Our tyre plants move tyres in nesting steel carriers. Empty carriers come back from the customers as nested stacks. Today two people pull them apart by hand and look for bent posts, which is heavy work, and bent carriers still reach the filling line and jam it.

We need an automated cell that takes a stack from a fork truck, separates the carriers, checks each one and presents them singly to a truck at the other end. It stands along a hall wall, which may close that side. Our automation team will order two cells a year as sites convert.

In each carrier the rear posts and top bars lie outside the floor's width and the front posts inside it. It stands on two lengthwise skids, 45 mm wide with their middles 1,095 mm apart. The floor is 1,150 mm wide.

The maker is a special-machine builder with cutting, machining, forming, welding and finishing in house. It has the usual outside suppliers for castings, forgings, extrusions, mouldings, heat treatment, drives, pneumatics and controls.

| Need | Target or limit |
|---|---|
| Carrier | 1,320 long, 1,250 wide, 1,410 mm high; 65 kg |
| Stack | up to nine; each 143 mm above and 52 mm behind the one below |
| Rated load | 800 kg: eight carriers, with room for later types of up to 100 kg each |
| Loss of power or air | 125% of any load held stays put |
| Truck's set-down error | 50 mm to either side |
| Pace | one carrier a minute, averaged over a stack |
| Check | finds posts and top bars 20 mm or more out of place |
| Floor space, doors shut | 12 x 4.2 m |
| Clear height, carriers included | 3.4 m |
| Mass without carriers | 4 t, brought in as pieces of at most 1 t |
| Supply | 400 V three-phase, 32 A; air at 6 bar |
| Electrical protection | IP54 |
| Safety | nobody can enter or reach moving parts; stop functions to EN ISO 13849-1, PL d |
| Budget | 200,000 dollars a cell, installed |

## Design

## What the nesting allows

Nine carriers stand 1,410 + 8 x 143 = 2,554 mm high. Because the rear posts lie outside the floors and the front posts inside, the lowest carrier can leave forwards once the other eight are raised a little. The top one can leave only backwards, or upwards far beyond the 3.4 m limit.

| Question | Chosen | Rejected, and why |
|---|---|---|
| Which carrier leaves first? | The lowest, forwards | The top one: it must come down 8 x 143 = 1,144 mm, and it leaves towards the loading truck |
| What holds the other eight? | Two arms reaching back from a portal downstream | Four columns round the stack: two more columns, and cross shafts either above the 3.09 m raised stack or under the conveyor |
| What lifts? | One gearmotor, one shaft, two chains | Two air cylinders: 11.9 kN at 6 bar needs 112 mm bore each, so 125 mm, and nothing keeps them in step |
| One conveyor or several? | Four beds with their own drives | One bed: the waiting stack would move with every released carrier |
| How are posts read? | Eight sensors on two moving bars | Fixed sensors every 100 mm over 1,100 mm on four posts: 48 |

The budget decides the last row, and favours one lift motor.

## Arms beside the stack

The arms close 150 mm each. Their webs then stand 20 mm from the top bars, and two catches per arm reach 40 mm under the second carrier's bars. They enter with the lift at 196 mm, 20 mm below those bars and 64 mm above the first carrier's. They touch at 216 mm and stop at 360 mm, where the lowest carriage beam clears the released carrier by 40 mm. The next carrier's skids then meet the chains with the lift at 73 mm, 143 mm below the touch. The catches sink 20 mm more before the arms open, and the lift goes back up to 196 mm.

The eight carriers' centre lies 1,224 mm in front of the portal's middle. The tip catch takes 72% of an arm's 4 kN, or 2.9 kN. At the arm's root the moment is 4 kN x 936 mm = 3.7 kNm. The folded channel, 210 x 55 x 6.35 mm, has a section modulus of about 100 cm³, so it sees about 37 MPa in bending even without its gusset.

Each arm runs on two size 35 rails, 310 mm apart. The load's moment puts about 6.5 kN on each of four blocks, if they share it evenly. Their static rating is 91.6 kN. Uneven sharing takes much of that, and I estimate a real safety of about 3, still to be tested.

## Raising eight at once

The rated load is 8 kN, and carriage and arms add about 3.9 kN (estimated). The 17-tooth sprockets have a pitch radius of 69 mm.

| Axis | Needs | Has |
|---|---|---|
| Lift | 11.9 kN x 69 mm = 820 Nm | 980 Nm, 930 after losses |
| Lift brake at 125% load | 13.9 kN x 69 mm = 960 Nm | 55 Nm x 52 = 2,860 Nm |
| One lift chain alone | 11.9 kN | 60 kN breaking load |
| Conveyor, 900 kg, friction 0.3 | 2.65 kN x 58 mm = 153 Nm | 200 Nm |
| Arm, 63 kg, moved unloaded | 62 N at friction 0.1 | 1,682 N |
| Scanner, about 10 kg | 100 N | 483 N |
| Pusher, two per 100 kg carrier | 150 N | 754 N |

The chains pull 69 mm in front of the portal's middle, so the load's lever is 1,155 mm. Rollers 635 mm apart in height take the tipping moment: 8 kN x 1,155 / 635 = 14.6 kN, or 7.3 kN on each loaded roller. They run on screwed-on tracks of wear steel, with shims that set the play after the columns are welded.

Each column has a sill running forward to a leg 1,360 mm ahead of the portal's middle. The load's centre therefore falls between the feet, and the anchors need not hold it down.

## Skids onto chains

Each bed has two 12B-1 chains directly under the skids. At 0.2 m/s the moves for one carrier take about 46 s in series, so the pace needs no faster drive.

At the loading place, 45 degree ramps take in skids from 60 mm aside. Two funnels do the same for the rear posts, on their own anchors so that truck knocks bypass the bed. Guides then leave 5 mm beside each skid. Under the arms they lean out 12 degrees to catch a stack as it is set down. After each release the conveyor advances the stack 52 mm, so that the catches find the next carrier in the same place.

## Reading the posts

Two stops halt the carrier, and four pushers centre its floor to 1 mm a side. Sensor bars travel 1,100 mm down and back. The side sensors stand 139 mm from the rear posts and 189 mm from the front ones, and the front-facing ones 94 mm from the front posts, all inside their 30 to 400 mm range.

## Materials and processes at two cells a year

This volume pays for no dies or moulds. Nearly everything is cut, folded, sawn and welded, with little machining.

| Pieces | Material | Process and what it asks |
|---|---|---|
| Bed beams | S235, 6.35 mm | Laser, fold; one channel carries both chain strands |
| Drive plates | S355, 12.7 mm | Laser; slots open below, so the shaft enters with its sprockets on |
| Wear strips | HDPE | Saw, mill, drill; screwed near the middle so the ends slide as they warm |
| Portal | S235 square tube, top beams S355 | Saw, weld; vent holes |
| Roller tracks | 450 HB wear steel | Laser; left bare |
| Carriage plates | S355, 19.05 mm | Laser; rail grooves milled before welding, peelable shims true the rails after it |
| Arms | S355, on a 25.4 mm root | Laser, plasma, fold; block seats milled before welding |
| Catches | 42CrMo4, 19.05 mm | Laser, harden; bolted on, so replaceable |
| Checking frame, sensor bars | 6063-T6 slotted profile | Saw, drill, tap; sensors slide to adjust |
| Pads | 6061-T6 | Mill, hard anodise |
| Spacers | Free-cutting steel | Turn |

Shafts are bought keyed shafting cut to length, which saves turning. Gearmotors, bearings, cylinders, fence and controls are bought.

## Guarding, cables and hoses

Mesh fence and the hall wall enclose the cell, with an aisle and interlocked door along the wall. Muted light curtains pass the carriers at both ends. Their lowest beam is about 480 mm up, 170 mm above the decks; 100 mm higher, someone could crawl in over the bed. Beside each bed even this beam would leave a way in, so folded plates 400 mm high stand there, low enough for a rear post bent outwards to pass over. A strip under each bed cuts its 215 mm opening to 115 mm.

The air unit's panel reaches down to 115 mm, as the fence does, and mesh begins 20 mm above it and above the 1,720 mm cabinet. A shorter panel and mesh would leave openings 290 and 220 mm high at the air unit. At the exit the fence's wing runs out to the door post's line at the wall; a bay of 790 mm would end 60 mm short of it.
 A stop removes drive torque through two channels, and the lift brake closes by springs. The catches carry by shape, and check valves keep the arms closed without air.

Cables run in trunking along the beds' middle and reach the IP54 cabinet through floor ducts. Energy chains serve the carriage and both sensor bars.

## Building and servicing it

The far column, floor tie and centring stands go down first, then the four beds. The carriage enters with its arms fitted, the near column closes on it, and the head frame ties the columns. Lift drive, checking frame, guards and fence follow.

Threaded anchors level the carriage and tension its chains. Each conveyor's tail idlers keep over one pitch of travel, so two worn links can come out.

## Against the brief

The changes asked for below are not yet in the model that follows, and every one of them holds up its release.

- **Carrier and stack:** met for straight carriers; nine fit, and the catches clear the bars by 20 and 64 mm. Missed for bent ones, which are also to be tested: the guides and each nest leave 5 mm a side, so the second carrier can lie 10 mm aside and the third, which the webs also face, 15 mm. A top bar more than 5 mm out can then meet an arm's web, and one more than 30 mm in can miss its catch. The webs must stop more than 20 + 15 = 35 mm from the bars, on longer catches, by a distance to be measured on bent carriers. A sensor at each catch must halt the lift where it finds no bar.
- **Rated load:** met by calculation. The lift has only about 13% in hand. The rollers' rating must be confirmed against 7.3 kN plus the carriage's share.
- **Holding 125%:** met by calculation; load test to follow.
- **Set-down error:** 60 mm in geometry against 50 mm; sliding under a full stack is to be tested.
- **Pace:** met by calculation, about 48 s averaged with the stack's run-in, without truck waits.
- **Check:** missed in part. Top bars are read only near their ends. The side sensors miss the posts' lowest 147 mm above the floor, and the front-facing ones the front posts' lowest 317 mm. No sensor measures how far a rear post leans forwards or backwards. Laser profile sensors on both sides must read posts and bars whole as the carrier runs in; their places, error and price have to be worked out. The 20 mm threshold is to be tested.
- **Floor space:** met, 10.73 x 3.67 m of 12 x 4.2 m.
- **Clear height:** met, 3.09 m of 3.4 m with the stack at the lift's upper end.
- **Mass:** met on estimate as drawn, 3.6 t of 4 t, with no piece over 0.5 t of the 1 t allowed. The changes asked for here must fit into the 0.4 t left, and are still to be weighed.
- **Supply:** met, 25 A main breaker on the 32 A supply, and 6 bar.
- **IP54:** specified for the cabinet; to be tested as installed. The electrical parts outside it, among them gearmotors, sensors, valve terminal, control boxes and lamps, are listed without a rating, and their orders must call for IP54.
- **Safety:** missed as drawn. Fixed barriers close the ways in below the curtains' beams beside and under the beds, at the air unit, over the cabinet and at the wall. While a carrier mutes a curtain, though, someone can step over the plates beside it, through gaps about 810 mm wide on the near side and 290 mm on the far one. Full-height panels must narrow these; how near they can stand depends on the bent carriers. The chains outside the curtains can still be reached from the open ends, and need a risk assessment. An arm can also reach in under the strips, where the exit bed's tail idlers turn about 300 mm behind one; the beds' wheels within reach need covers. A safety laser scanner at each end must stop the outer bed while anyone is there; its field and the trucks' waits are to be worked out. Reach over the barriers, stopping times and PL d remain to be verified.
- **Budget:** not costed, so 200,000 dollars isn't shown to be enough; parts, labour and installation must be priced before release, with the changes asked for here. Folded sheet, bought shafting, one lift motor and moving sensors serve it. The laser profile sensors work against it, and may make the moving ones needless.

The lift has no fall catch or locking pin. For service the carriage must be lowered onto its buffers, but its lower limit switch stops it 50 mm above them, so a safe way past the switch has to be worked out. A jam can keep it up at any height, where a pin may find no hole. Each column therefore needs a spring-closed clamp that grips at every height, shuts before the door unlocks and bears the carriage with its stack; its size and place are to be worked out.

design.py (build123d, millimetres) builds the pieces and their assembly, and ends with product, the parts list, where each made piece names the folder of its shop programs. Its other words: bodies: what moves as one, the first standing still; joins: how the copies of a body hold; joints: a tree, each at 0 in the pose drawn; stops: copies that meet at the end of a range; couples: gears, screws, belts and cables; cables: drawn only; order: each copy with the way it comes from, and how far; show: about six seconds of the product at work; stands: false if it is held, hung or bolted down; mounted: what a wall, door or bench holds; carries: the load of its use; yearly: how many are made in a year; spec: the ratings, loads, sizes and flows of such a product; drives: what moves each axis; tools: tool points with their payload. Part 1 of 6:

FILE: design.py
"""Cell that separates nested steel tyre carriers and checks them one by one.

X runs with the flow from the first fence post, Y across from the conveyor's centre line, Z up from the floor.
"""

import math
from collections import defaultdict, namedtuple
from contextlib import contextmanager
from functools import cache

from build123d import *


# ---- Stock
T_SHEET, T_DECK, T_LEG, T_PLATE, T_HEAVY = 3.04, 4.76, 6.35, 12.7, 19.05  # gauge 11, 3/16, 1/4, 1/2 and 3/4 inch
T_BEAM, T_SHIM, T_ROOT = T_LEG, 1.52, 25.4
BEND_RADIUS = {T_SHEET: 3.5, T_DECK: 6, T_LEG: 10}
Tube = namedtuple("Tube", "w h wall")  # EN 10219, corner radius twice the wall
TUBE_60, TUBE_80, TUBE_100, TUBE_120 = Tube(60, 60, 5), Tube(80, 80, 6), Tube(100, 100, 8), Tube(80, 120, 6)
PROFILE, PROFILE_CORE = 45, 10.2  # aluminium profile with slot 10; its core takes M12
SLOT, SLOT_LIP, SLOT_ROOM, SLOT_FLOOR, SLOT_DEPTH = 10, 4.5, 20, 13, 12.5
CLEAR = {4: 4.5, 5: 5.5, 6: 6.6, 8: 9, 10: 11, 12: 13.5, 14: 16, 16: 17.5, 20: 22}  # ISO 273
EDGE_BREAK = 0.4  # at 45 degrees, on cut edges that a hand meets
VENT = 6  # lets the air out of a welded tube

# ---- Chains, ISO 606, and their wheels
Chain = namedtuple("Chain", "pitch roller inner outer height tooth")
CHAIN_12B, CHAIN_16B = Chain(19.05, 12.07, 11.68, 19.3, 16.1, 11.1), Chain(25.4, 15.88, 17.02, 32, 21, 16.2)
DRIVE_TEETH, IDLER_TEETH, LIFT_TEETH = 19, 15, 17
HUB_LENGTH, SET_SCREW_AT = 35, 17.5
IDLER_BORE, IDLER_WIDTH, IDLER_RING, IDLER_BEARING = 16, 18, 26, 40
SPACER_D, SPACER_LENGTH = 30, 36
Key = namedtuple("Key", "w h depth")  # DIN 6885
SHAFT_D, SHAFT_KEY = 35, Key(10, 8, 5)
LIFT_SHAFT_D, LIFT_KEY = 50, Key(14, 9, 5.5)
SHAFT_PLAY, SHAFT_END_THREAD = 0.02, 28
SHAFT_LENGTH, SHAFT_PROUD = 1450, 0.5  # it stands out of the gearmotor, so that the end washer seats on it
Pipe = namedtuple("Pipe", "d wall")
MOTOR_SLEEVE = Pipe(42.4, 3.2)
Flanged = namedtuple("Flanged", "bore pitch flange hub hub_d height rim grub")
UCFL207, UCF210 = Flanged(35, 130, 15, 34, 84, 44.4, 46, 8), Flanged(50, 111, 18, 40, 108, 54.6, 62.5, 10)

# ---- Conveyors
Conveyor = namedtuple("Conveyor", "name start end ties eyes")
LOADING = Conveyor("Loading", 130, 3100, (440, 1600, 2680), (1075, 2645))
SEPARATING = Conveyor("Separating", 3120, 5870, (3370, 4420, 5450), (4240, 4640))
CHECKING = Conveyor("Checking", 5890, 7700, (6170, 7280), (6110, 7160))
EXIT = Conveyor("Exit", 7720, 10230, (7970, 8900, 9810), (8640, 9810))
CONVEYORS = (LOADING, SEPARATING, CHECKING, EXIT)
CHAIN_TOP, CHAIN_Y = 360, 555
BEAM_Y, BEAM_BOTTOM, BEAM_TOP, BEAM_FLANGE = 600, 215, 335, 75
BEAM_SETBACK, BEAM_NOTCH, BEAM_NOTCH_TOP = 130, 330, 275  # the notch clears the drive
HEAD_BACK, TAIL_BACK = 55, 65  # idlers from the conveyor's ends
DRIVE_BACK, DRIVE_Z, SNUB_BACK = 125, 185, 250
DRIVE_PLATE_BACK, DRIVE_PLATE_BOTTOM, TAIL_PLATE, TAIL_PLATE_BOTTOM = 360, 112, (-4, 185), 232
TAKE_UP, JACK_AT, JACK_LENGTH, JACK_Y = 40, 117, 80, 582  # each tail idler has over a pitch of travel left, so two links can come out
RETURN_SIZE, RETURN_AHEAD = (900, 25, 30), 100  # the strip under the return strand, from the conveyor's middle
NIP_Y, NIP_GAP, NIP_LIP, NIP_SCREWS = 520, 10, 26, (-25, -110)  # guards at the two open ends of the line
NIP_SLOT = 34  # passes the connecting link of an ISO 606 chain 12B-1, with its clip to either side
NIP_SHAFT_SLOT, NIP_STRIP, NIP_STRIP_SCREWS = 46, ((-355, -146), (130, 212)), ((-330, 145), (-180, 145))
STRIP_WIDTH, STRIP_LIP, STRIP_HOOK, STRIP_SETBACK, STRIP_SCREWS = 44, 3, (4, 10), 140, (-60, 60)
HANGER_WIDTH, HANGER_BOTTOM, HANGER_TOP = 100, 90, 270
LEG_HEIGHT, LEG_FOOT, LEG_ANCHOR = 235, 125, 85
LEG_BOLT_X, LEG_BOLT_Z, LEG_ADJUST = 22, (115, 160, 205), 12
GUIDE_Y, GUIDE_BOTTOM, GUIDE_TOP, GUIDE_FLANGE, GUIDE_ADJUST = 575, 350, 412, 75, 3  # 5 beside the carriers' skids, and 8 under their floors
GUIDE_FLARE, GUIDE_FLARE_ANGLE, FLARE_RISE, FLARE_RELIEF = 100, 12, 20, 35  # a flare begins this far from a long bend, across it and along it
GUIDE_LEAN, GUIDE_LEAD = 12, 1.5  # where the stack is set down the guides lean out, and lead skids in from 14 aside
GUIDE_GAP, GUIDE_OVERHANG, GUIDE_BOSS, GUIDE_THREAD = 20, 365, (30, 45, 75), 18
RAMP_X, RAMP_WIDTH, RAMP_ANGLE, RAMP_TOE, RAMP_SCREW = (200, 1980), 85, 45, (572, 357), 55  # leads skids in from 60 aside
RAMP_BRACKETS, RAMP_SINK, RAMP_THREAD = (-750, -250, 250, 750), 23, 20
FUNNEL_X, FUNNEL_Y, FUNNEL_BOTTOM, FUNNEL_KNEE, FUNNEL_SLOPE, FUNNEL_ANGLE = (180, 720), 632, 425, 515, 105, 35  # leads rear posts in from 67 aside
FUNNEL_POSTS_X, FUNNEL_POST_Y, FUNNEL_POST_TOP, FUNNEL_ANCHORS = (280, 615), 720, 540, ((-62, -20), (62, -20))
EYE_Y, EYE_Z, EYE_FOOT, EYE_FOOT_Z, EYE_ARM_Z = 740, 460, 5, 300, 324  # the beams meet the side of a carrier's floor
SLIDING_EYES, SLIDING_FEET, SLIDING_FOOT_Z, SLIDING_ROD_Z = (LOADING.eyes[0], EXIT.eyes[0]), (-190, 190), 250, 210
DECK_Y, DECK_TOP, DECK_FLANGE, DECK_SCREW_Y, DECK_SETBACK = 485, 305, 33, 505, 20
MOTOR_Y, MOTOR_WIDTH, TORQUE_ARM, TORQUE_PIN_D = 730, 120, 140, 30
TRUNK_Y, TRUNK_WIDTH, TRUNK_HEIGHT, TRUNK_LUG, TRUNK_SETBACK = 100, 150, 60, 90, 110

# ---- End stops and bumpers
END_STOP_X, END_STOP_Y, END_POST_TOP, END_BEAM_Z = (70, 10315), 860, 400, 290
END_FOOT, END_BRACE_RISE, END_PLATE_LENGTH, END_BEAM_HOLE = (-90, 380), 240, 330, 50
BUMPER_OUT, BUMPER_Y, BUMPER_TUBE, BUMPER_LENGTH, BUMPER_FOOT_PITCH = 145, 450, Pipe(76.1, 3.2), 640, 520

# ---- Portal
PORTAL_X, PORTAL_DEPTH, PORTAL_Y, PORTAL_TOP = 4980, 500, 870, 2830
COLUMN_TIE_Z, SILL_START, SILL_Z, FLOOR_TIE_X, BRACE_RISE = 1300, 3530, 150, 3620, 1030
BASE_LENGTH, BASE_WIDTH, BASE_ANCHORS = 640, 220, (560, 160)
TRACK_WIDTH, TRACK_BOTTOM, TRACK_TOP = 80, 1400, 2590
TRACK_SCREW_Y, TRACK_SCREWS, SHIM_WIDTH = 18, range(-560, 561, 280), 68  # beside the rollers' path
HEAD_PLUG_BACK, ARM_SENSOR_X, ARM_SENSOR_Z, TAB_LAP = 35, 4700, 2140, 40
TOP_BEAM_PITCH, HEAD_BOLTS = 280, ((-205, -50), (-60, -50), (60, -50), (205, -50), (-60, -100), (60, -100))
LIFT_SHAFT_Z, LIFT_CHAIN_Y, LIFT_LINKS = 2570, 890, 104
LIFT_MOTOR_Y, LIFT_MOTOR_WIDTH, LIFT_MOTOR_OFFSET, LIFT_LUG = 630, 180, 160, (140, 140)
GUARD_Z, GUARD_BARS_Z, GUARD_WIDTH, GUARD_DISC = (1590, 2470), (1780, 2260), 60, 150
GUARD_DEPTH = 46  # it covers the chain's plates, and the carriage's rollers pass its edge
BUFFER_D, BUFFER_HEIGHT = 50, 50
LIFT_DOWN, LIFT_UP = 70, 390  # from the buffers on the column ties to the buffer on the stop post
LIFT_CLEAR = 360  # the working height
CATCH_PLAY = 20  # the catches go in and out this far under the second carrier's top bars
LIFT_LIMITS, CAM_BOTTOM, CAM_SIZE = (-20, 370), 1545, (15, 40, 450)  # at these heights the cam leaves a limit switch
SWITCH_FRONT, SWITCH_HOLE, SWITCH_NUT, SWITCH_ADJUST = 37, 18.5, 4, 15

# ---- Carriage and arms
ROLLER_D, ROLLER_WIDTH, ROLLER_STUD, STUD_PLAIN, STUD_LENGTH, ROLLER_Z = 62, 30.5, 24, 24.5, 49.5, (1530, 2165)  # stud roller KR62
ROLLER_PLAY, IDLE_PLAY, SIDE_PLAY = 0.1, 3, 1  # at the rollers that the load presses on, at those opposite, and at the side rollers
ROLLER_BOSS_D, ROLLER_BOSS_END, ROLLER_PILOT, STUD_SPACER = 50, 837, 26, (40, 24.5, 14)
SIDE_Y, SIDE_BOTTOM, SIDE_TOP, SIDE_BACK = 735, 1430, 2205, 5180
FRONT_X, FRONT_Y, FRONT_KNEE, FRONT_TOP = 4760, (360, 808), 585, 2010
FRONT_BEAMS_Z, REAR_BEAMS_Z = (1490, 1950), (1600, 1950)
CHAIN_END_PITCHES, CHAIN_LUG, CHAIN_LUG_END = (22.75, 35.75), (60, 40), 912  # the anchors' eyes, in chain pitches under the lift shaft
ANCHOR_EYE, ANCHOR_LUG, ANCHOR_LENGTH = 20, 50, 150  # from the eye to the thread, to the lug and to the stud's end
RAIL_Z, RAIL_Y, RAIL_LENGTH, RAIL_PITCH, RAIL_HOLES = (1670, 1980), 588, 440, 80, 6  # profile rail 35
RAIL_WIDTH, RAIL_GROOVE, RAIL_SINK, RAIL_SHIM = 34, 36, 3.5, 0.5  # the groove is milled before welding, and shims true the rail after it
FRONT_HOLD_DOWN, ROOT_HOLD_DOWN = ((400, 1740), (690, 1580), (780, 1830), (780, 2080)), ((570, -70), (570, 70), (760, -70), (760, 70))  # for the mill's fixture
RAIL_STACK, BLOCK_Y, BLOCK_HOLES, BLOCK_WIDTH, BLOCK_LENGTH = 48, (598, 738), (62, 82), 100, 138
CYLINDER_X, CYLINDER_Z, CYLINDER_Y, CYLINDER_HOLES, CYLINDER_WINDOW = 4768, 1830, 513, 56.5, 90  # ISO 15552, bore 63
ARM_STROKE, ROD_OUT, ROD_THREAD = 150, 37, 32
ARM_TIP, ARM_Y, ARM_FLANGE, ARM_BOTTOM, ARM_TOP = 3400, 795, 55, 1670, 1880  # closed, the webs stand 20 from the carriers' top bars
ROOT_Y, ROOT_HEIGHT, ROOT_SEAT, ROOT_REBATE = 545, 430, 112, 2  # the seats are milled before welding
GUSSET_LENGTH, GUSSET_RISE, GUSSET_Y = 480, 105, 836
RIB_START, RIB_PITCH, RIBS, RIB_WIDTH = 3425, 275, 4, 36
CATCH_X, CATCH_WIDTH, CATCH_REACH, CATCH_THICK, CATCH_BOLTS, CATCH_BOLT_Y = (3470, 4505), 80, 60, T_HEAVY, 44, 831

# ---- Checking station
CHECK_X, CHECK_LEGS, CHECK_Y, CHECK_TOP, CHECK_RAILS_Z = 6500, 1140, 895, 2045, (165, 575)
SCAN_Z, SCAN_STROKE, SCAN_BAR, SCAN_ARM_Y, SCAN_FACE = 1835, 1100, (5725, 7350), 520, 55
SCAN_SCREWS, SCAN_BAR_SCREWS = [(x, z) for x in (-22, 22) for z in (45, 85)], 65
SENSOR_X, FIXED_SENSOR_X, SENSOR_DROP, SENSOR_D = (5790, 5900, 7160), 6570, 85, 18
GUSSET_SIZE = 130
SLOT_KEY, SLOT_KEY_LENGTH, SLOT_KEYS_X = Key(SLOT, 16, 3.6), 18, (-18, 18)  # they reach to the slots' floors, and keep each scanner square to the frame
STAND_X, STAND_Y, STAND_TOP, STAND_TIE_Z, PUSHER_Y = (6310, 6900), 770, 440, 150, 717
GUIDED_BODY, GUIDED_STROKE, GUIDED_YOKE, GUIDED_HOLES = (130, 54, 160), 100, 16, (110, 100)  # guided cylinder, bore 40
PAD_SIZE, PAD_SCREWS = (120, 48, 25), 36
STOP_Y, STOP_Z = 380, 309

# ---- Light curtains
CURTAIN_X, CURTAIN_Y, CURTAIN_LEG = (2180, 8135), (-1500, 980), 2150
CURTAIN_GUARD_Z, CURTAIN_GUARD_WIDTH, CURTAIN_GUARD_DEPTH, CURTAIN_GUARD_SCREWS = (440, 2190), 125, 100, (800, 1900)
CURTAIN_Z, MUTING_Z, MUTING_X = (420, 2040), 200, (-170, 290)  # on the near side, toward the guarded zone
MUTING_FAR_X = (-170, 170)  # the beams cross 25 behind the curtain, and a carrier breaks both 46 before it
FOOT_SIZE, FOOT_SCREW_Z, FOOT_ANCHOR = 90, 60, 58
SOLE_SIZE, SOLE_ANCHOR, SOLE_SINK = (70, 150), 52, 27
CRAWL_INNER, CRAWL_GAP, CRAWL_TOP, CRAWL_BACK = 690, 110, 400, 30  # plates beside the bed, lower than the carriers' rear posts and just behind the curtain
CRAWL_FOOT, CRAWL_ANCHOR, CRAWL_STRIP = 75, (48, 30), (-22, 18)

# ---- Fence
FENCE_HEIGHT, FENCE_FRONT, FENCE_BACK, POST = 2200, -1600, 1080, (60, 40)
FRONT_BAYS = (1480, 1200, 810, 1070, 720, 1200, 1200, 1200, 1480)
CABINET_BAY, AIR_BAY = 3, 4
RETURN_BAY, WING_BAY, DOOR_BAY = 530, 850, 850
PANEL_Z, PANEL_RAIL_Z, PANEL_FRAME = (115, 2190), 1035, 20
SHORT_PANELS = {CABINET_BAY: (1740, 1950), AIR_BAY: (580, 1300)}  # bottom and rail; they begin 20 over the cabinet and the air unit
MESH, MESH_WIRE = (50, 100), 3
POST_HOLES_Z = (250, 900, 980, 1270, 1330, 1390, 1800, 2100)
HINGE_AT, DOOR_FRAME, DOOR_GAP, DOOR_SWING = (-49, 32), 30, 18, 90

# ---- Cabinet and air unit
CABINET_X, CABINET_Y, CABINET_HEIGHT, CABINET_DOOR = (3545, 4495), (-1590, -1190), 1720, 20
CABINET_DOOR_BOTTOM, CABINET_HINGES_Z, CABINET_LOCKS_Z, CABINET_SWING = 30, (200, 860, 1520), (350, 1400), 120
MAIN_SWITCH_AT = (3615, 855)
BACKPLATE_SIZE, BACKPLATE_STANDOFF, T_BACKPLATE = (860, 1500), 25, T_DECK
BACKPLATE_HOLE = 10  # ISO 273 coarse for M8: it takes up the scatter of the cabinet's bosses
DIN_RAILS_Z, DIN_LENGTH, INVERTER_Z, INVERTER_PITCH = (1530, 1330, 1130), 760, 800, 125
WIRE_WAYS_X, WIRE_WAYS_Z = (3665, 4445), (1640, 1430, 1230, 1015, 435)  # beside and between the rows
AIR_X, AIR_Y, AIR_Z, AIR_LIP = (4645, 5195), -1545, (290, 560), 70

# ---- Cable ways
FLOOR_DUCTS = ((2160, 80, (-950, -350)), (4020, 440, (-1180, -60)), (5655, 230, (-1200, -450)))  # middle, clear width, ends
DUCT_HEIGHT, DUCT_LUG = 40, 25
RISER_X, LANE_PITCH, HOSE_PITCH, LOW = (3800, 4240), 12, 7, 16  # LOW: cables lie in clips this high over the floor
LIFT_LOOP_X, LIFT_LOOP_Z, SCAN_LOOP_X, SCAN_LOOP_Z, LOOP_D = (4945, 5105), 895, (6015, 6170), 1200, 24  # energy chains, drawn round

# ---- Carriers
CARRIERS, CARRIER_X, CARRIER_LENGTH, CARRIER_HEIGHT, NEST_RISE, NEST_BACK = 9, 520, 1320, 1410, 143, 52
CARRIER_FLOOR_Y, CARRIER_POST, CARRIER_BAR, CARRIER_OUT, CARRIER_GUSSET = 575, 50, 40, (580, 625), 60
STACK_WEIGHT = 8000  # newtons, the rated load
FEED = 2810  # from the loading place to the arms

# ---- Sizes that follow
UP, DOWN, AHEAD, BACK, OUT, IN = Vector(0, 0, 1), Vector(0, 0, -1), Vector(1, 0, 0), Vector(-1, 0, 0), Vector(0, 1, 0), Vector(0, -1, 0)
FAR, NEAR = 1, -1  # OUT and IN hold for the far side; the near side is its mirror image
SIDES = {FAR: "far", NEAR: "near"}
PLATE_Y = BEAM_Y + T_PLATE
TIE_Z = BEAM_BOTTOM - TUBE_60.h / 2
UPRIGHT_X = (PORTAL_X - (PORTAL_DEPTH - TUBE_100.w) / 2, PORTAL_X + (PORTAL_DEPTH - TUBE_100.w) / 2)
PORTAL_FRONT, COLUMN_GAP = PORTAL_X - PORTAL_DEPTH / 2, PORTAL_DEPTH - 2 * TUBE_100.w
COLUMN_IN, COLUMN_OUT = PORTAL_Y - TUBE_100.h / 2, PORTAL_Y + TUBE_100.h / 2
ARM_SENSOR_AT = (ARM_SENSOR_X, COLUMN_OUT + T_LEG, ARM_SENSOR_Z)
ROLLERS = [(PORTAL_X + k * (COLUMN_GAP / 2 - T_SHIM - T_LEG - ROLLER_D / 2 - (ROLLER_PLAY if k == pressed else IDLE_PLAY)), z) for k in (-1, 1) for z, pressed in zip(ROLLER_Z, (1, -1))]
SIDE_ROLLER_Y = COLUMN_IN - T_LEG - ROLLER_D / 2 - SIDE_PLAY
CHAIN_ENDS_Z = [LIFT_SHAFT_Z - pitches * CHAIN_16B.pitch for pitches in CHAIN_END_PITCHES]
SIDE_FRONT, RAIL_X = FRONT_X + T_HEAVY, FRONT_X + RAIL_SINK - RAIL_SHIM
ROOT_X = RAIL_X - RAIL_STACK + ROOT_REBATE - T_ROOT
SCAN_BAR_Y = CHECK_Y - SCAN_FACE - T_LEG - PROFILE / 2
POSTS_X = tuple(sum(FRONT_BAYS[:k]) for k in range(len(FRONT_BAYS) + 1))

BLUE, ORANGE, YELLOW, GREY, DARK = "#1a8fb8 paint", "#e2702a paint", "#e3c62a paint", "#a6afba paint", "#474c4f paint"
ZINC, ANODISED, BLACK, GUIDE_GREY = "zinc steel", "#9aa0ad anodised aluminium", "black paint", "#9ba1ab paint"
S235, S355, ALUMINIUM = "mild steel S235", "structural steel S355", "aluminium 6063-T6"


# ======================================================================================================================
# Parts list and features
# ======================================================================================================================

PIECES, MAKERS = {}, {}
BASE = (Align.CENTER, Align.CENTER, Align.MIN)


def listed(name, entry):
    def note(maker):
        PIECES[name], MAKERS[name] = entry, maker
        return maker
    return note


def made(name, finish, material=S235):
    return listed(name, {"folder": name.lower().replace(" ", "_"), "material": material, "finish": finish})


def bought(name, sold_as, finish, grams, material="steel", **more):
    return listed(name, {"bought": sold_as, "material": material, "finish": finish, "grams": grams, **more})


def threads(points, way, d, length, male=False, pitch=None):
    pitch = pitch or {4: 0.7, 5: 0.8, 6: 1, 8: 1.25, 10: 1.5, 12: 1.75, 16: 2}[d]
    return [{"male": male, "d": d, "pitch": pitch, "from": list(p), "to": list(Vector(p) + way * length)} for p in points]


def at(x, y, z, z_dir=UP, x_dir=None):
    return Plane((x, y, z), x_dir=x_dir or (OUT if abs(z_dir.X) > 0.01 else AHEAD), z_dir=z_dir).location


def grid(w, h, x=0, y=0):
    return [(x + i * w / 2, y + j * h / 2) for i in (-1, 1) for j in (-1, 1)]


def block(x, y, z, mode=Mode.ADD):
    """A box between two values on each axis."""
    with Locations((sum(x) / 2, sum(y) / 2, sum(z) / 2)):
        Box(abs(x[1] - x[0]), abs(y[1] - y[0]), abs(z[1] - z[0]), mode=mode)


def rods(points, way, d, length, mode=Mode.ADD):
    with Locations(*[at(*p, way) for p in points]):
        Cylinder(d / 2, length, align=BASE, mode=mode)


def holes(points, way, d, depth):
    rods(points, way, d, depth, Mode.SUBTRACT)


def plate(thickness, outline, bores=(), slots=(), corner=0):
    """A flat plate about z = 0. outline: (width, height) or corners; bores: (d, points); slots: (d, travel, angle, points)."""
    with BuildPart() as part:
        with BuildSketch(Plane.XY.offset(-thickness / 2)) as face:
            if len(outline) == 2:
                Rectangle(*outline)
            else:
                with BuildLine():
                    Polyline(*outline, close=True)
                make_face()
            if corner:
                fillet(face.vertices(), corner)
            for d, points in bores:
                with Locations(*points):
                    Circle(d / 2, mode=Mode.SUBTRACT)
            for d, travel, angle, points in slots:
                with Locations(*points):
                    SlotCenterToCenter(travel, d, rotation=angle, mode=Mode.SUBTRACT)
        extrude(amount=thickness, dir=UP)
    return part.part


def tube(section, length, mitres=(0, 0), bores=(), vent=True):
    """A hollow section along z from 0. bores: (d, points, way), through one wall."""
    w, h, wall = section
    with BuildPart() as part:
        with BuildSketch(Plane.XY.offset(-w * any(mitres))):
            RectangleRounded(w, h, 2 * wall)
            RectangleRounded(w - 2 * wall, h - 2 * wall, wall, mode=Mode.SUBTRACT)
        extrude(amount=length + 2 * w * any(mitres))
        if any(mitres):
            for z, mitre, keep in zip((0, length), mitres, (Keep.TOP, Keep.BOTTOM)):
                split(bisect_by=Plane((0, 0, z), z_dir=(-math.tan(math.radians(mitre)), 0, 1)), keep=keep)
        if vent:
            holes([(w / 2, 0, length / 2)], BACK, VENT, wall)
        for d, points, way in bores:
            holes(points, way, d, wall)
    return part.part


def pipe(section, ends):
    """A round tube along z, with a vent at z = 0."""
    with BuildPart() as part:
        with BuildSketch(Plane.XY.offset(ends[0])):
            Circle(section.d / 2)
            Circle(section.d / 2 - section.wall, mode=Mode.SUBTRACT)
        extrude(amount=ends[1] - ends[0])
        holes([(0, 0, 0)], AHEAD, VENT, section.d)
    return part.part


def folded(points, thickness, plane):
    """The section of a folded sheet on a plane; the metal lies to the left of the line through the points."""
    line, radius = [Vector(p) for p in points], BEND_RADIUS[thickness]
    left = [UP.cross(b - a).normalized() for a, b in zip(line, line[1:])]
    other = [p + (a + b) * (thickness / (1 + a.dot(b))) for p, a, b in zip(line, left[:1] + left, left + left[-1:])]
    with BuildSketch(plane, mode=Mode.PRIVATE) as section:
        with BuildLine():
            Polyline(*line, *other[::-1], close=True)
        make_face()
        for p, q, a, b in zip(line[1:], other[1:], left, left[1:]):
            inside, outside = (q, p) if a.cross(b).Z > 0 else (p, q)
            fillet(section.vertices().sort_by_distance(inside)[0], radius)
            fillet(section.vertices().sort_by_distance(outside)[0], radius + thickness)
    return section.sketch


def flared(half, angle, height, plane):
    """Adds a strip of plate on the plane's x axis; its ends are bent toward the plane's y."""
    tip = polar(GUIDE_FLARE, math.radians(angle))
    extrude(folded([(-half - tip.X, tip.Y), (-half, 0), (half, 0), (half + tip.X, tip.Y)], T_LEG, plane), amount=height, dir=plane.z_dir)


def bush(d, bore, length, edge=1):
    with BuildPart() as part:
        Cylinder(d / 2, length, align=BASE)
        chamfer(part.edges().filter_by(GeomType.CIRCLE), edge)
        holes([(0, 0, 0)], UP, bore, length)
    return part.part


def profile_cores(cells):
    return [((k - (cells - 1) / 2) * PROFILE, 0) for k in range(cells)]


def profile_outline(cells):
    """The corners of a slotted profile, 45 or 90 wide along x, anticlockwise."""
    shoulder = SLOT_DEPTH - (SLOT_ROOM - SLOT_FLOOR) / 2
    half = [(SLOT / 2, 0), (SLOT / 2, SLOT_LIP), (SLOT_ROOM / 2, SLOT_LIP), (SLOT_ROOM / 2, shoulder), (SLOT_FLOOR / 2, SLOT_DEPTH)]
    slot, corners = [(-u, v) for u, v in half] + half[::-1], []
    for turn, count, deep in ((0, cells, 1), (90, 1, cells), (180, cells, 1), (270, 1, cells)):
        side = [(u + c, v) for c, _ in profile_cores(count) for u, v in slot]
        side = [(-count * PROFILE / 2 + 2, 0), *side, (count * PROFILE / 2 - 2, 0)]
        corners += [tuple(Vector(u, v - deep * PROFILE / 2).rotate(Axis.Z, turn))[:2] for u, v in side]
    return corners


PROFILE_VOID = (20, 22)  # between the two cores of the wide profile
CORE_THREAD = 30


def profile_holes(cells, across_x=(), across_y=()):
    """Each as (d, point, way, depth)."""
    x, core = -PROFILE * cells / 2, profile_cores(cells)[0][0]
    return [(CLEAR[12], (x, 0, z), AHEAD, PROFILE * cells) for z in across_x] + [(CLEAR[12], (core, -PROFILE / 2, z), OUT, PROFILE) for z in across_y]


def profile(cells, length, tapped=False, across_x=(), across_y=()):
    """A slotted profile along z from 0, with M12 in its cores and clearance holes for M12 across it at the heights given."""
    with BuildPart() as part:
        with BuildSketch():
            Polygon(*profile_outline(cells), align=None)
            with Locations(*profile_cores(cells)):
                Circle(PROFILE_CORE / 2, mode=Mode.SUBTRACT)
            if cells > 1:
                Rectangle(*PROFILE_VOID, mode=Mode.SUBTRACT)
        extrude(amount=length)
        for z, way in ((0, UP), (length, DOWN)) if tapped else ():
            holes([(*core, z) for core in profile_cores(cells)], way, 12, CORE_THREAD)
        for d, point, way, depth in profile_holes(cells, across_x, across_y):
            holes([point], way, d, depth)
    return part.part


# ======================================================================================================================
# Screws, nuts and anchors
# ======================================================================================================================

HEXAGON = {6: (10, 4), 10: (16, 6.4), 12: (18, 7.5), 14: (21, 8.8), 16: (24, 10), 18: (24, 4), 24: (36, 15)}  # across flats, head height
SOCKET_HEAD = {5: (8.5, 4), 6: (10, 5), 8: (13, 6), 10: (16, 8), 12: (18, 10)}  # head, key


def fastener(standard, d, length):
    with BuildPart() as part:
        rods([(0, 0, 0)], DOWN, d, length)
        top, key = 0, 0
        if standard == "ISO4017":
            with BuildSketch():
                RegularPolygon(HEXAGON[d][0] / 2, 6, major_radius=False)
            extrude(amount=HEXAGON[d][1])
        elif standard == "ISO4762":
            Cylinder(SOCKET_HEAD[d][0] / 2, d, align=BASE)
            top, key = d, SOCKET_HEAD[d][1]
        elif standard == "ISO7380":
            top, key = 0.55 * d, d // 2 + 1
            Cone(0.875 * d, 0.5 * d, top, align=BASE)
        elif standard == "ISO10642":
            Cone(d / 2, 1.12 * d, 0.62 * d, align=(Align.CENTER, Align.CENTER, Align.MAX))
            key = d - 2
        else:
            key = d / 2
        if key:
            with BuildSketch(Plane.XY.offset(top)):
                RegularPolygon(key / 2, 6, major_radius=False)
            extrude(amount=-0.4 * d, mode=Mode.SUBTRACT)
    return part.part


def screw(kind, d, length):
    """Lists a standard screw, and gives its name and length."""
    standard = {"Bolt": "ISO4017", "Cap screw": "ISO4762", "Button screw": "ISO7380", "Countersunk screw": "ISO10642", "Set screw": "ISO4026"}[kind]
    name = f"{kind} M{d}x{length}"
    listed(name, {"bought": f"{standard} M{d}x{length}"})(lambda: fastener(standard, d, length))
    return name, length


def nut(d, height):
    with BuildPart() as part:
        with BuildSketch():
            RegularPolygon(HEXAGON[d][0] / 2, 6, major_radius=False)
            Circle(d / 2, mode=Mode.SUBTRACT)
        extrude(amount=height)
    return part.part


def lock_nut(d):
    """Lists a nut with a nylon insert, and gives its name and the way it has to come off a bolt's end."""
    name, (hexagon, height) = f"Lock nut M{d}", {6: (5.2, 7), 14: (12.8, 17), 16: (14.8, 19.6)}[d]

    @listed(name, {"bought": f"ISO7040 M{d}"})
    def make_lock_nut():
        with BuildPart() as part:
            add(nut(d, hexagon))
            with Locations((0, 0, hexagon)):
                Cone(0.47 * HEXAGON[d][0], 0.4 * HEXAGON[d][0], height - hexagon, align=BASE)
            holes([(0, 0, 0)], UP, d, height)
        return part.part
    return name, height + 6


@listed("Stud nut", {"bought": f"ISO4035 M{ROLLER_STUD}x1.5"})
def make_stud_nut():
    return nut(ROLLER_STUD, 12)


JACK_NUT, ANCHOR_NUT = 8.4, 14.8


@listed("Jack nut", {"bought": "ISO4032 M10"})
def make_jack_nut():
    return nut(10, JACK_NUT)


@listed("Chain anchor nut", {"bought": "ISO4032 M16"})
def make_chain_anchor_nut():
    return nut(16, ANCHOR_NUT)


FLANGE_NUT = 16


@bought("Flange nut", "serrated flange nut M16, class 8, zinc plated, DIN 6923", ZINC, 52, "steel, class 8", threads=threads([(0, 0, 0)], UP, 16, FLANGE_NUT))
def make_flange_nut():
    """Bridges a tail idler's slot; its teeth are left off."""
    with BuildPart() as part:
        add(nut(16, FLANGE_NUT))
        rods([(0, 0, 0)], UP, 34.5, 2.4)
        with Locations((0, 0, 2.4)):
            Cone(34.5 / 2, 11.5, 2.4, align=BASE)
        holes([(0, 0, 0)], UP, 16, FLANGE_NUT)
    return part.part


WASHER, WIDE_WASHER, END_WASHER = 2, 3, 4


@bought("End washer", "extra large washer M12, 13.5 x 44 x 4, ISO 7094", ZINC, 43)
def make_end_washer():
    with BuildPart() as part:
        rods([(0, 0, 0)], UP, 44, END_WASHER)
        holes([(0, 0, 0)], UP, CLEAR[12], END_WASHER)
    return part.part


@bought("Wide washer", "large washer M12, 13 x 37 x 3, ISO 7093", ZINC, 22)
def make_wide_washer():
    with BuildPart() as part:
        rods([(0, 0, 0)], UP, 37, WIDE_WASHER)
        holes([(0, 0, 0)], UP, 13, WIDE_WASHER)
    return part.part


@bought("Leg bolt", "hexagon bolt M10 x 20, class 8.8, with captive washer, ISO 10644", ZINC, 28, threads=threads([(0, 0, 0)], DOWN, 10, 20 - WASHER, male=True))
def make_leg_bolt():
    with BuildPart() as part:
        add(fastener("ISO4017", 10, 20).moved(Pos(0, 0, WASHER)))
        rods([(0, 0, 0)], UP, 20, WASHER)
    return part.part


STUD_FLANGE, RING_THICK, RING_END = 1, 1, (26.5, 2.8)


@bought("Earth stud", "weld stud M6 x 12, ISO 13918 PT, steel 4.8, copper plated", "copper", 3, "mild steel", threads=threads([(0, 0, 12)], DOWN, 6, 12 - STUD_FLANGE, male=True))
def make_earth_stud():
    with BuildPart() as part:
        rods([(0, 0, 0)], UP, 7.5, STUD_FLANGE)
        rods([(0, 0, 0)], UP, 6, 12)
    return part.part


@bought("Ring terminal", "crimp cable lug for an M6 stud, 6 mm2, insulated", "tin", 2, "copper")
def make_ring_terminal():
    """The wire leaves along x."""
    with BuildPart() as part:
        rods([(0, 0, 0)], UP, 12, RING_THICK)
        block((0, 15), (-2.5, 2.5), (0, RING_THICK))
        rods([(13, 0, RING_END[1])], AHEAD, 6.7, RING_END[0] - 13)
        holes([(0, 0, 0)], UP, 6.4, RING_THICK)
    return part.part


ROD_NUT = 8


@listed("Rod nut", {"bought": "ISO4035 M16x1.5"})
def make_rod_nut():
    return nut(16, ROD_NUT)


@bought("Slot nut", "sliding block M8 for a 10 mm profile slot", ZINC, 18, "mild steel", threads=threads([(0, 0, 1.8)], DOWN, 8, 9.3))
def make_slot_nut():
    with BuildPart() as part:
        with BuildSketch(Plane.YZ.offset(-11)):
            Polygon((-5, -7.5), (5, -7.5), (7.5, -5), (7.5, 0), (4.85, 0), (4.85, 1.8), (-4.85, 1.8), (-4.85, 0), (-7.5, 0), (-7.5, -5), align=None)
        extrude(amount=22)
        holes([(0, 0, 1.8)], DOWN, 8, 9.3)
    return part.part


def anchor(d, grip):
    """A wedge anchor with its washer and nut, from the floor up; its length in the concrete is left off."""
    with BuildPart() as part:
        rods([(0, 0, 1.5 * d)], DOWN, d, grip + 1.5 * d)
        rods([(0, 0, 0)], UP, 2 * d, 2.5)
        with BuildSketch(Plane.XY.offset(2.5)):
            RegularPolygon(HEXAGON[d][0] / 2, 6, major_radius=False)
        extrude(amount=0.9 * d)
    return part.part


@bought("Anchor M12", "wedge anchor M12 x 110 with washer and nut", ZINC, 45)
def make_anchor_m12():
    return anchor(12, T_LEG)


@bought("Long anchor M12", "wedge anchor M12 x 120 with washer and nut", ZINC, 50)
def make_long_anchor_m12():
    return anchor(12, T_PLATE)


@bought("Anchor M16", "wedge anchor M16 x 145 with washer and nut", ZINC, 120)
def make_anchor_m16():
    return anchor(16, T_HEAVY)


# ======================================================================================================================
# Chains, wheels, shafts and bearings
# ======================================================================================================================

def pitch_radius(chain, teeth):
    return chain.pitch / 2 / math.sin(math.pi / teeth)


Wheel = namedtuple("Wheel", "x y teeth hand")  # hand: 1 where the chain wraps it anticlockwise
Loop = namedtuple("Loop", "wheels headings wraps runs links")


def polar(radius, angle):
    return Vector(radius * math.cos(angle), radius * math.sin(angle))


def chain_loop(chain, wheels):
    """The heading of the run that leaves each wheel, and each wrap and run in pitches."""
    headings, runs = [], []
    for a, b in zip(wheels, wheels[1:] + wheels[:1]):
        step, span = b.hand * pitch_radius(chain, b.teeth) - a.hand * pitch_radius(chain, a.teeth), math.hypot(b.x - a.x, b.y - a.y)
        headings.append(math.atan2(b.y - a.y, b.x - a.x) - math.asin(step / span))
        runs.append(math.sqrt(span ** 2 - step ** 2) / chain.pitch)
    wraps = [(w.hand * (headings[k] - headings[k - 1])) % math.tau / math.tau * w.teeth for k, w in enumerate(wheels)]
    return Loop(wheels, headings, wraps, runs, sum(wraps) + sum(runs))


def chain_rollers(chain, loop):
    """Where each roller lies, and the angle of a tooth gap on each wheel; the first wheel has one straight up."""
    first = loop.wheels[0]
    along = (first.hand * (math.pi / 2 - loop.headings[-1] + first.hand * math.pi / 2) / math.tau * first.teeth) % 1
    rollers, gaps = [], []
    for k, w in enumerate(loop.wheels):
        radius, entry = pitch_radius(chain, w.teeth), loop.headings[k - 1] - w.hand * math.pi / 2
        gaps.append(math.degrees(entry + w.hand * along * math.tau / w.teeth))
        while along < loop.wraps[k]:
            rollers.append(Vector(w.x, w.y) + polar(radius, entry + w.hand * along * math.tau / w.teeth))
            along += 1
        along -= loop.wraps[k]
        while along < loop.runs[k]:
            rollers.append(Vector(w.x, w.y) + polar(radius, loop.headings[k] - w.hand * math.pi / 2) + polar(along * chain.pitch, loop.headings[k]))
            along += 1
        along -= loop.runs[k]
    return rollers[:round(loop.links)], gaps


def roller_chain(chain, loop):
    """An endless chain about z = 0; the link plates of each side are one band."""
    with BuildPart() as part:
        with BuildSketch(Plane.XY.offset(-chain.outer / 2)):
            for offset, mode in ((chain.height / 2, Mode.ADD), (-chain.height / 2, Mode.SUBTRACT)):
                arcs = [[Vector(w.x, w.y) + polar(pitch_radius(chain, w.teeth) - w.hand * offset, loop.headings[k - 1] + w.hand * (f * loop.wraps[k] * math.tau / w.teeth - math.pi / 2))
                         for f in (0, 0.5, 1)] for k, w in enumerate(loop.wheels)]
                with BuildLine():
                    for arc, following in zip(arcs, arcs[1:] + arcs[:1]):
                        ThreePointArc(*arc)
                        Line(arc[-1], following[0])
                make_face(mode=mode)
        extrude(amount=(chain.outer - chain.inner) / 2, dir=UP)
        mirror(about=Plane.XY)
        with BuildSketch(Plane.XY.offset(-chain.inner / 2)):
            with Locations(*chain_rollers(chain, loop)[0]):
                Circle(chain.roller / 2)
        extrude(amount=chain.inner)
    return part.part


def toothed(chain, teeth):
    """A sprocket's outline, with a tooth gap on +x."""
    radius, seat, flank = pitch_radius(chain, teeth), 0.505 * chain.roller + 0.1, math.radians(28)
    with BuildSketch(mode=Mode.PRIVATE) as gap:
        end = Vector(radius - seat * math.sin(flank), seat * math.cos(flank))
        tip = end + polar(chain.pitch / 2, flank)
        with BuildLine():
            ThreePointArc(end, (radius - seat, 0), (end.X, -end.Y))
            Polyline((end.X, -end.Y), (tip.X, -tip.Y), tip, end)
        make_face()
    with BuildSketch(Plane.XY.offset(-chain.tooth / 2), mode=Mode.PRIVATE) as wheel:
        Circle(radius + 0.2 * chain.pitch)
        with PolarLocations(0, teeth):
            add(gap.sketch, mode=Mode.SUBTRACT)
    return wheel.sketch


def keyed_bore(d, key, z):
    holes([(0, 0, z[0])], UP, d, z[1] - z[0])
    block((0, d / 2 + key.h - key.depth + 0.3), (-key.w / 2, key.w / 2), z, Mode.SUBTRACT)


def sprocket(chain, teeth, bore, key, hub):
    with BuildPart() as part:
        extrude(toothed(chain, teeth), amount=chain.tooth, dir=UP)
        rods([(0, 0, -chain.tooth / 2)], UP, hub, HUB_LENGTH)
        keyed_bore(bore, key, (-chain.tooth, HUB_LENGTH))
        holes([(0, 0, SET_SCREW_AT)], AHEAD, 8, hub)
    return part.part


def idler(chain, teeth):
    """The wheel with the outer ring of its bearing."""
    with BuildPart() as part:
        extrude(toothed(chain, teeth), amount=chain.tooth, dir=UP)
        Cylinder(IDLER_BEARING / 2, IDLER_WIDTH - 1)
        Cylinder(IDLER_RING / 2 + 0.03, IDLER_WIDTH, mode=Mode.SUBTRACT)
        Cylinder(IDLER_RING / 2 + 3.03, 6.06, mode=Mode.SUBTRACT)
    return part.part


def idler_ring():
    with BuildPart() as part:
        Cylinder(IDLER_RING / 2, IDLER_WIDTH)
        Cylinder(IDLER_RING / 2 + 3, 6)
        Cylinder(IDLER_BORE / 2 + 0.1, IDLER_WIDTH, mode=Mode.SUBTRACT)
    return part.part


def keyed_shaft(d, ends, key):
    """One length of keyed shafting along x, with its keyway on top."""
    with BuildPart() as part:
        rods([(ends[0], 0, 0)], AHEAD, d - SHAFT_PLAY, ends[1] - ends[0])
        block(ends, (-key.w / 2, key.w / 2), (d / 2 - key.depth, d / 2), Mode.SUBTRACT)
    return part.part


def shaft_as_sold(d, ends, key, more=""):
    length = round(ends[1] - ends[0])
    return f"keyed shafting {d} h9, steel C45, keyway {key.w} to DIN 6885 all along, cut {length} long{more}", "blackened steel", round(0.00585 * d * d * length, -2), "steel C45"


def parallel_key(key, length):
    with BuildPart() as part:
        Box(length, key.w, key.h, align=BASE)
    return part.part


def bearing_seat(unit):
    """The boss of a flanged bearing unit, with the outer ring in it."""
    rods([(0, 0, 0)], UP, unit.hub_d, unit.hub)
    rods([(0, unit.hub_d / 2 - 2, unit.hub - 8)], OUT, 7, 12)  # grease nipple
    holes([(0, 0, 0)], UP, unit.rim + 0.06, unit.hub)
    holes([(0, 0, 13.97)], UP, unit.rim + 12.06, 12.06)


def grub_holes(unit):
    """Two, 120 degrees apart, beyond the housing: where each meets the bore, and the way out."""
    ways = [polar(1, math.radians(angle)) for angle in (30, 150)]
    return [(way * (unit.bore - SHAFT_PLAY) / 2 + UP * (unit.hub + unit.grub / 2 + 0.5), way) for way in ways]


def grub_threads(unit):
    return [t for point, way in grub_holes(unit) for t in threads([point], way, unit.grub, (unit.rim - unit.bore) / 2)]


def bearing_ring(unit):
    with BuildPart() as part:
        rods([(0, 0, 2)], UP, unit.rim, unit.height - 2)
        rods([(0, 0, 14)], UP, unit.rim + 12, 12)
        holes([(0, 0, 0)], UP, unit.bore, unit.height)
        for point, way in grub_holes(unit):
            with Locations(at(*(point - way * 2), way, UP)):
                Cylinder(unit.grub / 2, unit.grub + 2, align=BASE, mode=Mode.SUBTRACT)
    return part.part


def finned_motor(start, way, d, length):
    """Stator with cooling ribs, and the fan cowl behind it."""
    ribbed = 0.62 * length
    rods([start], way, d - 20, length)
    with BuildSketch(Plane(at(*start, way)), mode=Mode.PRIVATE) as ribs:
        with PolarLocations(d / 2 - 7, 20):
            Rectangle(12, 4)
    extrude(ribs.sketch, amount=ribbed)
    rods([Vector(start) + way * ribbed], way, d, length - ribbed - 12)


def hollow_output(bore, key, width):
    with BuildPart() as part:
        Cylinder(bore / 2 + 10, width)
        Cylinder(bore + 15, 30)  # the last gear wheel
        keyed_bore(bore, key, (-width / 2, width / 2))
    return part.part


def output_room(bore, width):
    Cylinder(bore / 2 + 10.04, width, mode=Mode.SUBTRACT)
    Cylinder(bore + 15.5, 30.1, mode=Mode.SUBTRACT)


# ======================================================================================================================
# Conveyors
# ======================================================================================================================

IDLER_RADIUS = pitch_radius(CHAIN_12B, IDLER_TEETH)
IDLER_Z = CHAIN_TOP - CHAIN_12B.height / 2 - IDLER_RADIUS
SNUB_Z = IDLER_Z - 2 * IDLER_RADIUS
STRIP_THICK = CHAIN_TOP - CHAIN_12B.height - BEAM_TOP
SPROCKET_KEY_Y, SPROCKET_KEY_LENGTH = CHAIN_Y - 12, 45
MOTOR_OUT, SLEEVE_Y = MOTOR_Y + MOTOR_WIDTH / 2, PLATE_Y + UCFL207.height
SHAFT_END = -MOTOR_OUT - SHAFT_PROUD
DRIVE_SHAFT = (SHAFT_D, (SHAFT_END, SHAFT_END + SHAFT_LENGTH), SHAFT_KEY)
GUIDE_BOLT_Y, RAMP_MIDDLE = BEAM_Y + GUIDE_BOSS[1] / 2, sum(RAMP_X) / 2
RAMP_SLOPE, RAMP_NORMAL = OUT.rotate(Axis.X, RAMP_ANGLE), UP.rotate(Axis.X, RAMP_ANGLE)
RAMP_SCREW_AT = Vector(0, *RAMP_TOE) + RAMP_SLOPE * RAMP_SCREW
TORQUE_PIN_LENGTH, TORQUE_PIN_THREAD = round(MOTOR_OUT - PLATE_Y, 1), 25


def length_of(conveyor):
    return conveyor.end - conveyor.start


@cache
def conveyor_loop(conveyor):
    """Drive sprocket, snub, tail and head idler; the tail is let in to an even number of links."""
    def loop(tail):
        end = length_of(conveyor)
        return chain_loop(CHAIN_12B, [Wheel(end - DRIVE_BACK, DRIVE_Z, DRIVE_TEETH, -1), Wheel(end - SNUB_BACK, SNUB_Z, IDLER_TEETH, 1),
                                      Wheel(tail, IDLER_Z, IDLER_TEETH, -1), Wheel(end - HEAD_BACK, IDLER_Z, IDLER_TEETH, -1)])
    links = loop(TAIL_BACK).links
    return loop(TAIL_BACK + links % 2 * CHAIN_12B.pitch / 2)


def guide_span(conveyor):
    """The guide's middle and half its length; on the loading conveyor it follows the ramp."""
    start, end = (RAMP_X[1] if conveyor is LOADING else conveyor.start) + GUIDE_GAP, conveyor.end - GUIDE_GAP
    return (start + end) / 2, (end - start) / 2


def guide_lugs(conveyor):
    half = guide_span(conveyor)[1] - GUIDE_OVERHANG
    return (-half, 0, half) if half > 2 * GUIDE_OVERHANG else (-half, half)


def eye_screws(eye, side):
    return [(eye + x, SLIDING_FOOT_Z) for x in SLIDING_FEET] if side == NEAR and eye in SLIDING_EYES else [(eye, EYE_FOOT_Z)]


def side_beam(conveyor, side):
    """A channel that opens inward: the chain runs out on top and returns inside."""
    length, inner = length_of(conveyor), side * (BEAM_Y - BEAM_FLANGE)
    with BuildPart() as part:
        line = [(inner, BEAM_BOTTOM), (side * BEAM_Y, BEAM_BOTTOM), (side * BEAM_Y, BEAM_TOP), (inner, BEAM_TOP)][::side]
        extrude(folded(line, T_BEAM, Plane.YZ.offset(BEAM_SETBACK)), amount=length - 2 * BEAM_SETBACK, dir=AHEAD)
        block((length - BEAM_NOTCH, length), (inner, side * BEAM_Y), (BEAM_BOTTOM, BEAM_NOTCH_TOP), Mode.SUBTRACT)
        holes([(length / 2 + x, side * CHAIN_Y, BEAM_TOP) for x in STRIP_SCREWS], DOWN, 5, T_BEAM)
        holes([(length / 2 + RETURN_AHEAD + x, side * CHAIN_Y, BEAM_BOTTOM) for x in STRIP_SCREWS], UP, CLEAR[6], T_BEAM)
        holes([(x - conveyor.start, side * BEAM_Y, z) for eye in conveyor.eyes for x, z in eye_screws(eye, side)], IN * side, 6, T_BEAM)
        for x in CURTAIN_X:
            if conveyor.start < x < conveyor.end:  # for the strip under the curtain
                holes([(x - conveyor.start, side * CHAIN_Y, BEAM_BOTTOM)], UP, 6, T_BEAM)
    return part.part


def strip_outline():
    """A bed between two lips, and a hook round the edge of the beam's flange."""
    w, bed, top, (wall, grip) = STRIP_WIDTH / 2, CHAIN_12B.outer / 2 + 2, STRIP_THICK + STRIP_LIP, STRIP_HOOK
    edge, under = BEAM_Y - BEAM_FLANGE - CHAIN_Y - 0.5, -T_BEAM - 0.5
    hook = [(edge - wall, top), (edge - wall, under - wall), (edge + grip, under - wall), (edge + grip, under), (edge, under), (edge, 0)]
    return [(w, 0), (w, top), (bed, top), (bed, STRIP_THICK), (-bed, STRIP_THICK), (-bed, top), *hook]


STRIP_SINK = 12  # sets the screw heads under the running face


def wear_strip(conveyor):
    """Screwed in its middle only, so that both ends slide as it warms."""
    length = length_of(conveyor) - 2 * STRIP_SETBACK
    with BuildPart() as part:
        with BuildSketch(Plane.YZ.offset(-length / 2)):
            Polygon(*strip_outline(), align=None)
        extrude(amount=length)
        with Locations(*[(x, 0, STRIP_THICK) for x in STRIP_SCREWS]):
            CounterSinkHole(CLEAR[5] / 2, STRIP_SINK / 2, counter_sink_angle=90)
    return part.part


def side_guide(conveyor, lean=0):
    """An angle that steers the skids, with flared ends; it reaches in to y = 0, and its flange takes the side force."""
    half, way = guide_span(conveyor)[1] - GUIDE_FLARE, UP.rotate(Axis.X, -lean)
    setback = (BEND_RADIUS[T_BEAM] + T_BEAM) * (math.tan(math.radians(45 + lean / 2)) - 1)
    corner, height, rise = Vector(0, -setback, GUIDE_BOTTOM), (GUIDE_TOP - GUIDE_BOTTOM) / way.Z, FLARE_RISE + setback
    with BuildPart() as part:
        section = folded([(corner.Y + way.Y * height, GUIDE_TOP), (corner.Y, GUIDE_BOTTOM), (GUIDE_FLANGE, GUIDE_BOTTOM)], T_BEAM, Plane.YZ.offset(FLARE_RELIEF - half))
        extrude(section, amount=2 * (half - FLARE_RELIEF), dir=AHEAD)
        flared(half, GUIDE_FLARE_ANGLE, height - rise, Plane(corner + way * rise, x_dir=AHEAD, z_dir=way))
        with BuildSketch(Plane.XY.offset(GUIDE_BOTTOM)):
            with Locations(*[(x, GUIDE_BOLT_Y - GUIDE_Y) for x in guide_lugs(conveyor)]):
                SlotCenterToCenter(2 * GUIDE_ADJUST, CLEAR[10], rotation=90)
        extrude(amount=T_BEAM, mode=Mode.SUBTRACT)
    return part.part

def nip_guard(side, bottom, length):
    """A box that slides over a side plate's end, toward -x, and shuts the wheels in; only the chain's top run comes out through its slot."""
    wall, clear, lip = NIP_Y + T_SHEET, BEND_RADIUS[T_SHEET] + 2, PLATE_Y + BEND_RADIUS[T_SHEET] + 0.5
    with BuildPart() as part:
        walls = folded([(NIP_GAP, BEAM_Y - 1), (NIP_GAP, wall), (-length, wall)], T_SHEET, Plane.XY.offset(bottom + clear))
        extrude(walls, amount=BEAM_TOP - bottom - 2 * clear, dir=UP)
        floor = folded([(lip, bottom + NIP_LIP), (lip, bottom), (wall, bottom), (wall, bottom + NIP_LIP)], T_SHEET, Plane.YZ.offset(-length))
        extrude(floor, amount=length + NIP_GAP - clear, dir=AHEAD)
        top = folded([(-BEAM_SETBACK, BEAM_TOP), (NIP_GAP, BEAM_TOP), (NIP_GAP, BEAM_TOP - NIP_LIP)], T_SHEET, Plane.XZ.offset(-wall - clear))
        extrude(top, amount=BEAM_Y - 1 - wall - clear, dir=OUT)
        block((-BEAM_SETBACK, 0), (BEAM_Y - 1, PLATE_Y + 2), (BEAM_TOP, BEAM_TOP + T_SHEET))
        block((-BEAM_SETBACK, -2), (CHAIN_Y - NIP_SLOT / 2, CHAIN_Y + NIP_SLOT / 2), (BEAM_TOP, BEAM_TOP + T_SHEET), Mode.SUBTRACT)
        holes([(x, BEAM_Y + T_PLATE / 2, BEAM_TOP) for x in NIP_SCREWS], UP, CLEAR[5], T_SHEET)
        if length > DRIVE_BACK + BEAM_SETBACK:  # at the drive it passes under the wear strip's hook, and round the shaft
            block((-length, -BEAM_SETBACK), (NIP_Y, wall), (BEAM_TOP - T_BEAM - STRIP_HOOK[0] - 3, BEAM_TOP), Mode.SUBTRACT)
            block((-length, -DRIVE_BACK), (NIP_Y, wall), (DRIVE_Z - NIP_SHAFT_SLOT / 2, DRIVE_Z + NIP_SHAFT_SLOT / 2), Mode.SUBTRACT)
            holes([(-DRIVE_BACK, NIP_Y, DRIVE_Z)], OUT, NIP_SHAFT_SLOT, T_SHEET)
            holes([(x, NIP_Y, z) for x, z in NIP_STRIP_SCREWS], OUT, 5, T_SHEET)
        if side == NEAR:
            mirror(about=Plane.XZ, mode=Mode.REPLACE)
    return part.part


def deck(conveyor):
    """A hat section that stands on the ties, and bears a man."""
    edge = DECK_Y + DECK_FLANGE
    with BuildPart() as part:
        line = [(-edge, BEAM_BOTTOM), (T_DECK - DECK_Y, BEAM_BOTTOM), (T_DECK - DECK_Y, DECK_TOP), (DECK_Y - T_DECK, DECK_TOP), (DECK_Y - T_DECK, BEAM_BOTTOM), (edge, BEAM_BOTTOM)]
        extrude(folded(line, T_DECK, Plane.YZ.offset(DECK_SETBACK)), amount=length_of(conveyor) - 2 * DECK_SETBACK, dir=AHEAD)
        holes([(x - conveyor.start, side * DECK_SCREW_Y, BEAM_BOTTOM) for x in conveyor.ties for side in SIDES], UP, CLEAR[5], T_DECK)
    return part.part


def trunking(conveyor):
    """Sheet steel trunking with its lid, on lugs; the cables rise through its floor behind the cabinet, and leave at its ends."""
    ends, w = (TRUNK_SETBACK, length_of(conveyor) - TRUNK_SETBACK), TRUNK_WIDTH / 2
    with BuildPart() as part:
        block(ends, (-w, w), (0, TRUNK_HEIGHT))
        block(ends, (1.5 - w, w - 1.5), (1.5, TRUNK_HEIGHT - 1.5), Mode.SUBTRACT)
        if conveyor is SEPARATING:
            block((RISER_X[0] - conveyor.start - 25, RISER_X[1] - conveyor.start + 25), (1.5 - w, w - 1.5), (0, 1.5), Mode.SUBTRACT)
        for x in conveyor.ties:
            block((x - conveyor.start - 15, x - conveyor.start + 15), (w, TRUNK_LUG + 12), (0, 3))
        holes([(x - conveyor.start, TRUNK_LUG, 0) for x in conveyor.ties], UP, CLEAR[5], 3)
    return part.part


def chain_as_sold(conveyor):
    links = round(conveyor_loop(conveyor).links)
    return f"roller chain 12B-1, simplex, {links} pitches, 28.9 kN", "grey steel", 22 * links


def trunking_as_sold(conveyor):
    length = length_of(conveyor) - 2 * TRUNK_SETBACK
    return f"steel cable trunking {TRUNK_WIDTH} x {TRUNK_HEIGHT} with lid and divider, {length} long", "#9a9ea6 zinc steel", 3 * length


@made("Loading beam far", BLUE)
def make_loading_beam_far():
    return side_beam(LOADING, FAR)


@made("Loading beam near", BLUE)
def make_loading_beam_near():
    return side_beam(LOADING, NEAR)


@made("Loading wear strip", "#b9bcc0 plastic", "HDPE")
def make_loading_wear_strip():
    return wear_strip(LOADING)


@made("Loading guide", GUIDE_GREY, S355)
def make_loading_guide():
    return side_guide(LOADING)


@made("Loading deck", "#a3adbb zinc steel", "galvanised steel DX51D")
def make_loading_deck():
    return deck(LOADING)


@bought("Loading chain", *chain_as_sold(LOADING))
def make_loading_chain():
    return roller_chain(CHAIN_12B, conveyor_loop(LOADING))


@bought("Loading trunking", *trunking_as_sold(LOADING))
def make_loading_trunking():
    return trunking(LOADING)


@made("Separating beam far", BLUE)
def make_separating_beam_far():
    return side_beam(SEPARATING, FAR)


@made("Separating beam near", BLUE)
def make_separating_beam_near():
    return side_beam(SEPARATING, NEAR)


@made("Separating wear strip", "#b9bcc0 plastic", "HDPE")
def make_separating_wear_strip():
    return wear_strip(SEPARATING)


GUIDE_BEND_END = guide_span(SEPARATING)[1] - GUIDE_FLARE - FLARE_RELIEF


@made("Separating guide", GUIDE_GREY, S355)
def make_separating_guide():
    """The skids run along its bend, whose ends are ground to a lead."""
    toe = GUIDE_BEND_END - GUIDE_LEAD / math.tan(math.radians(GUIDE_FLARE_ANGLE))
    with BuildPart() as part:
        add(side_guide(SEPARATING, GUIDE_LEAN))
        with BuildSketch(Plane.XY.offset(GUIDE_BOTTOM)):
            Polygon((GUIDE_BEND_END, GUIDE_LEAD), (2 * toe - GUIDE_BEND_END, -GUIDE_LEAD), (GUIDE_BEND_END, -GUIDE_LEAD), align=None)
            mirror(about=Plane.YZ)
        extrude(amount=GUIDE_TOP - GUIDE_BOTTOM, dir=UP, mode=Mode.SUBTRACT)
    return part.part


@bought("Separating chain", *chain_as_sold(SEPARATING))
def make_separating_chain():
    return roller_chain(CHAIN_12B, conveyor_loop(SEPARATING))


@bought("Separating trunking", *trunking_as_sold(SEPARATING))
def make_separating_trunking():
    return trunking(SEPARATING)


@made("Checking beam far", BLUE)
def make_checking_beam_far():
    return side_beam(CHECKING, FAR)


@made("Checking beam near", BLUE)
def make_checking_beam_near():
    return side_beam(CHECKING, NEAR)


@made("Checking wear strip", "#b9bcc0 plastic", "HDPE")
def make_checking_wear_strip():
    return wear_strip(CHECKING)


@made("Checking guide", GUIDE_GREY, S355)
def make_checking_guide():
    return side_guide(CHECKING)


@bought("Checking chain", *chain_as_sold(CHECKING))
def make_checking_chain():
    return roller_chain(CHAIN_12B, conveyor_loop(CHECKING))


@bought("Checking trunking", *trunking_as_sold(CHECKING))
def make_checking_trunking():
    return trunking(CHECKING)


@made("Exit beam far", BLUE)
def make_exit_beam_far():
    return side_beam(EXIT, FAR)


@made("Exit beam near", BLUE)
def make_exit_beam_near():
    return side_beam(EXIT, NEAR)


@made("Exit wear strip", "#b9bcc0 plastic", "HDPE")
def make_exit_wear_strip():
    return wear_strip(EXIT)


@made("Exit guide", GUIDE_GREY, S355)
def make_exit_guide():
    return side_guide(EXIT)


@made("Exit deck", "#a3adbb zinc steel", "galvanised steel DX51D")
def make_exit_deck():
    return deck(EXIT)


@bought("Exit chain", *chain_as_sold(EXIT))
def make_exit_chain():
    return roller_chain(CHAIN_12B, conveyor_loop(EXIT))


@bought("Exit trunking", *trunking_as_sold(EXIT))
def make_exit_trunking():
    return trunking(EXIT)
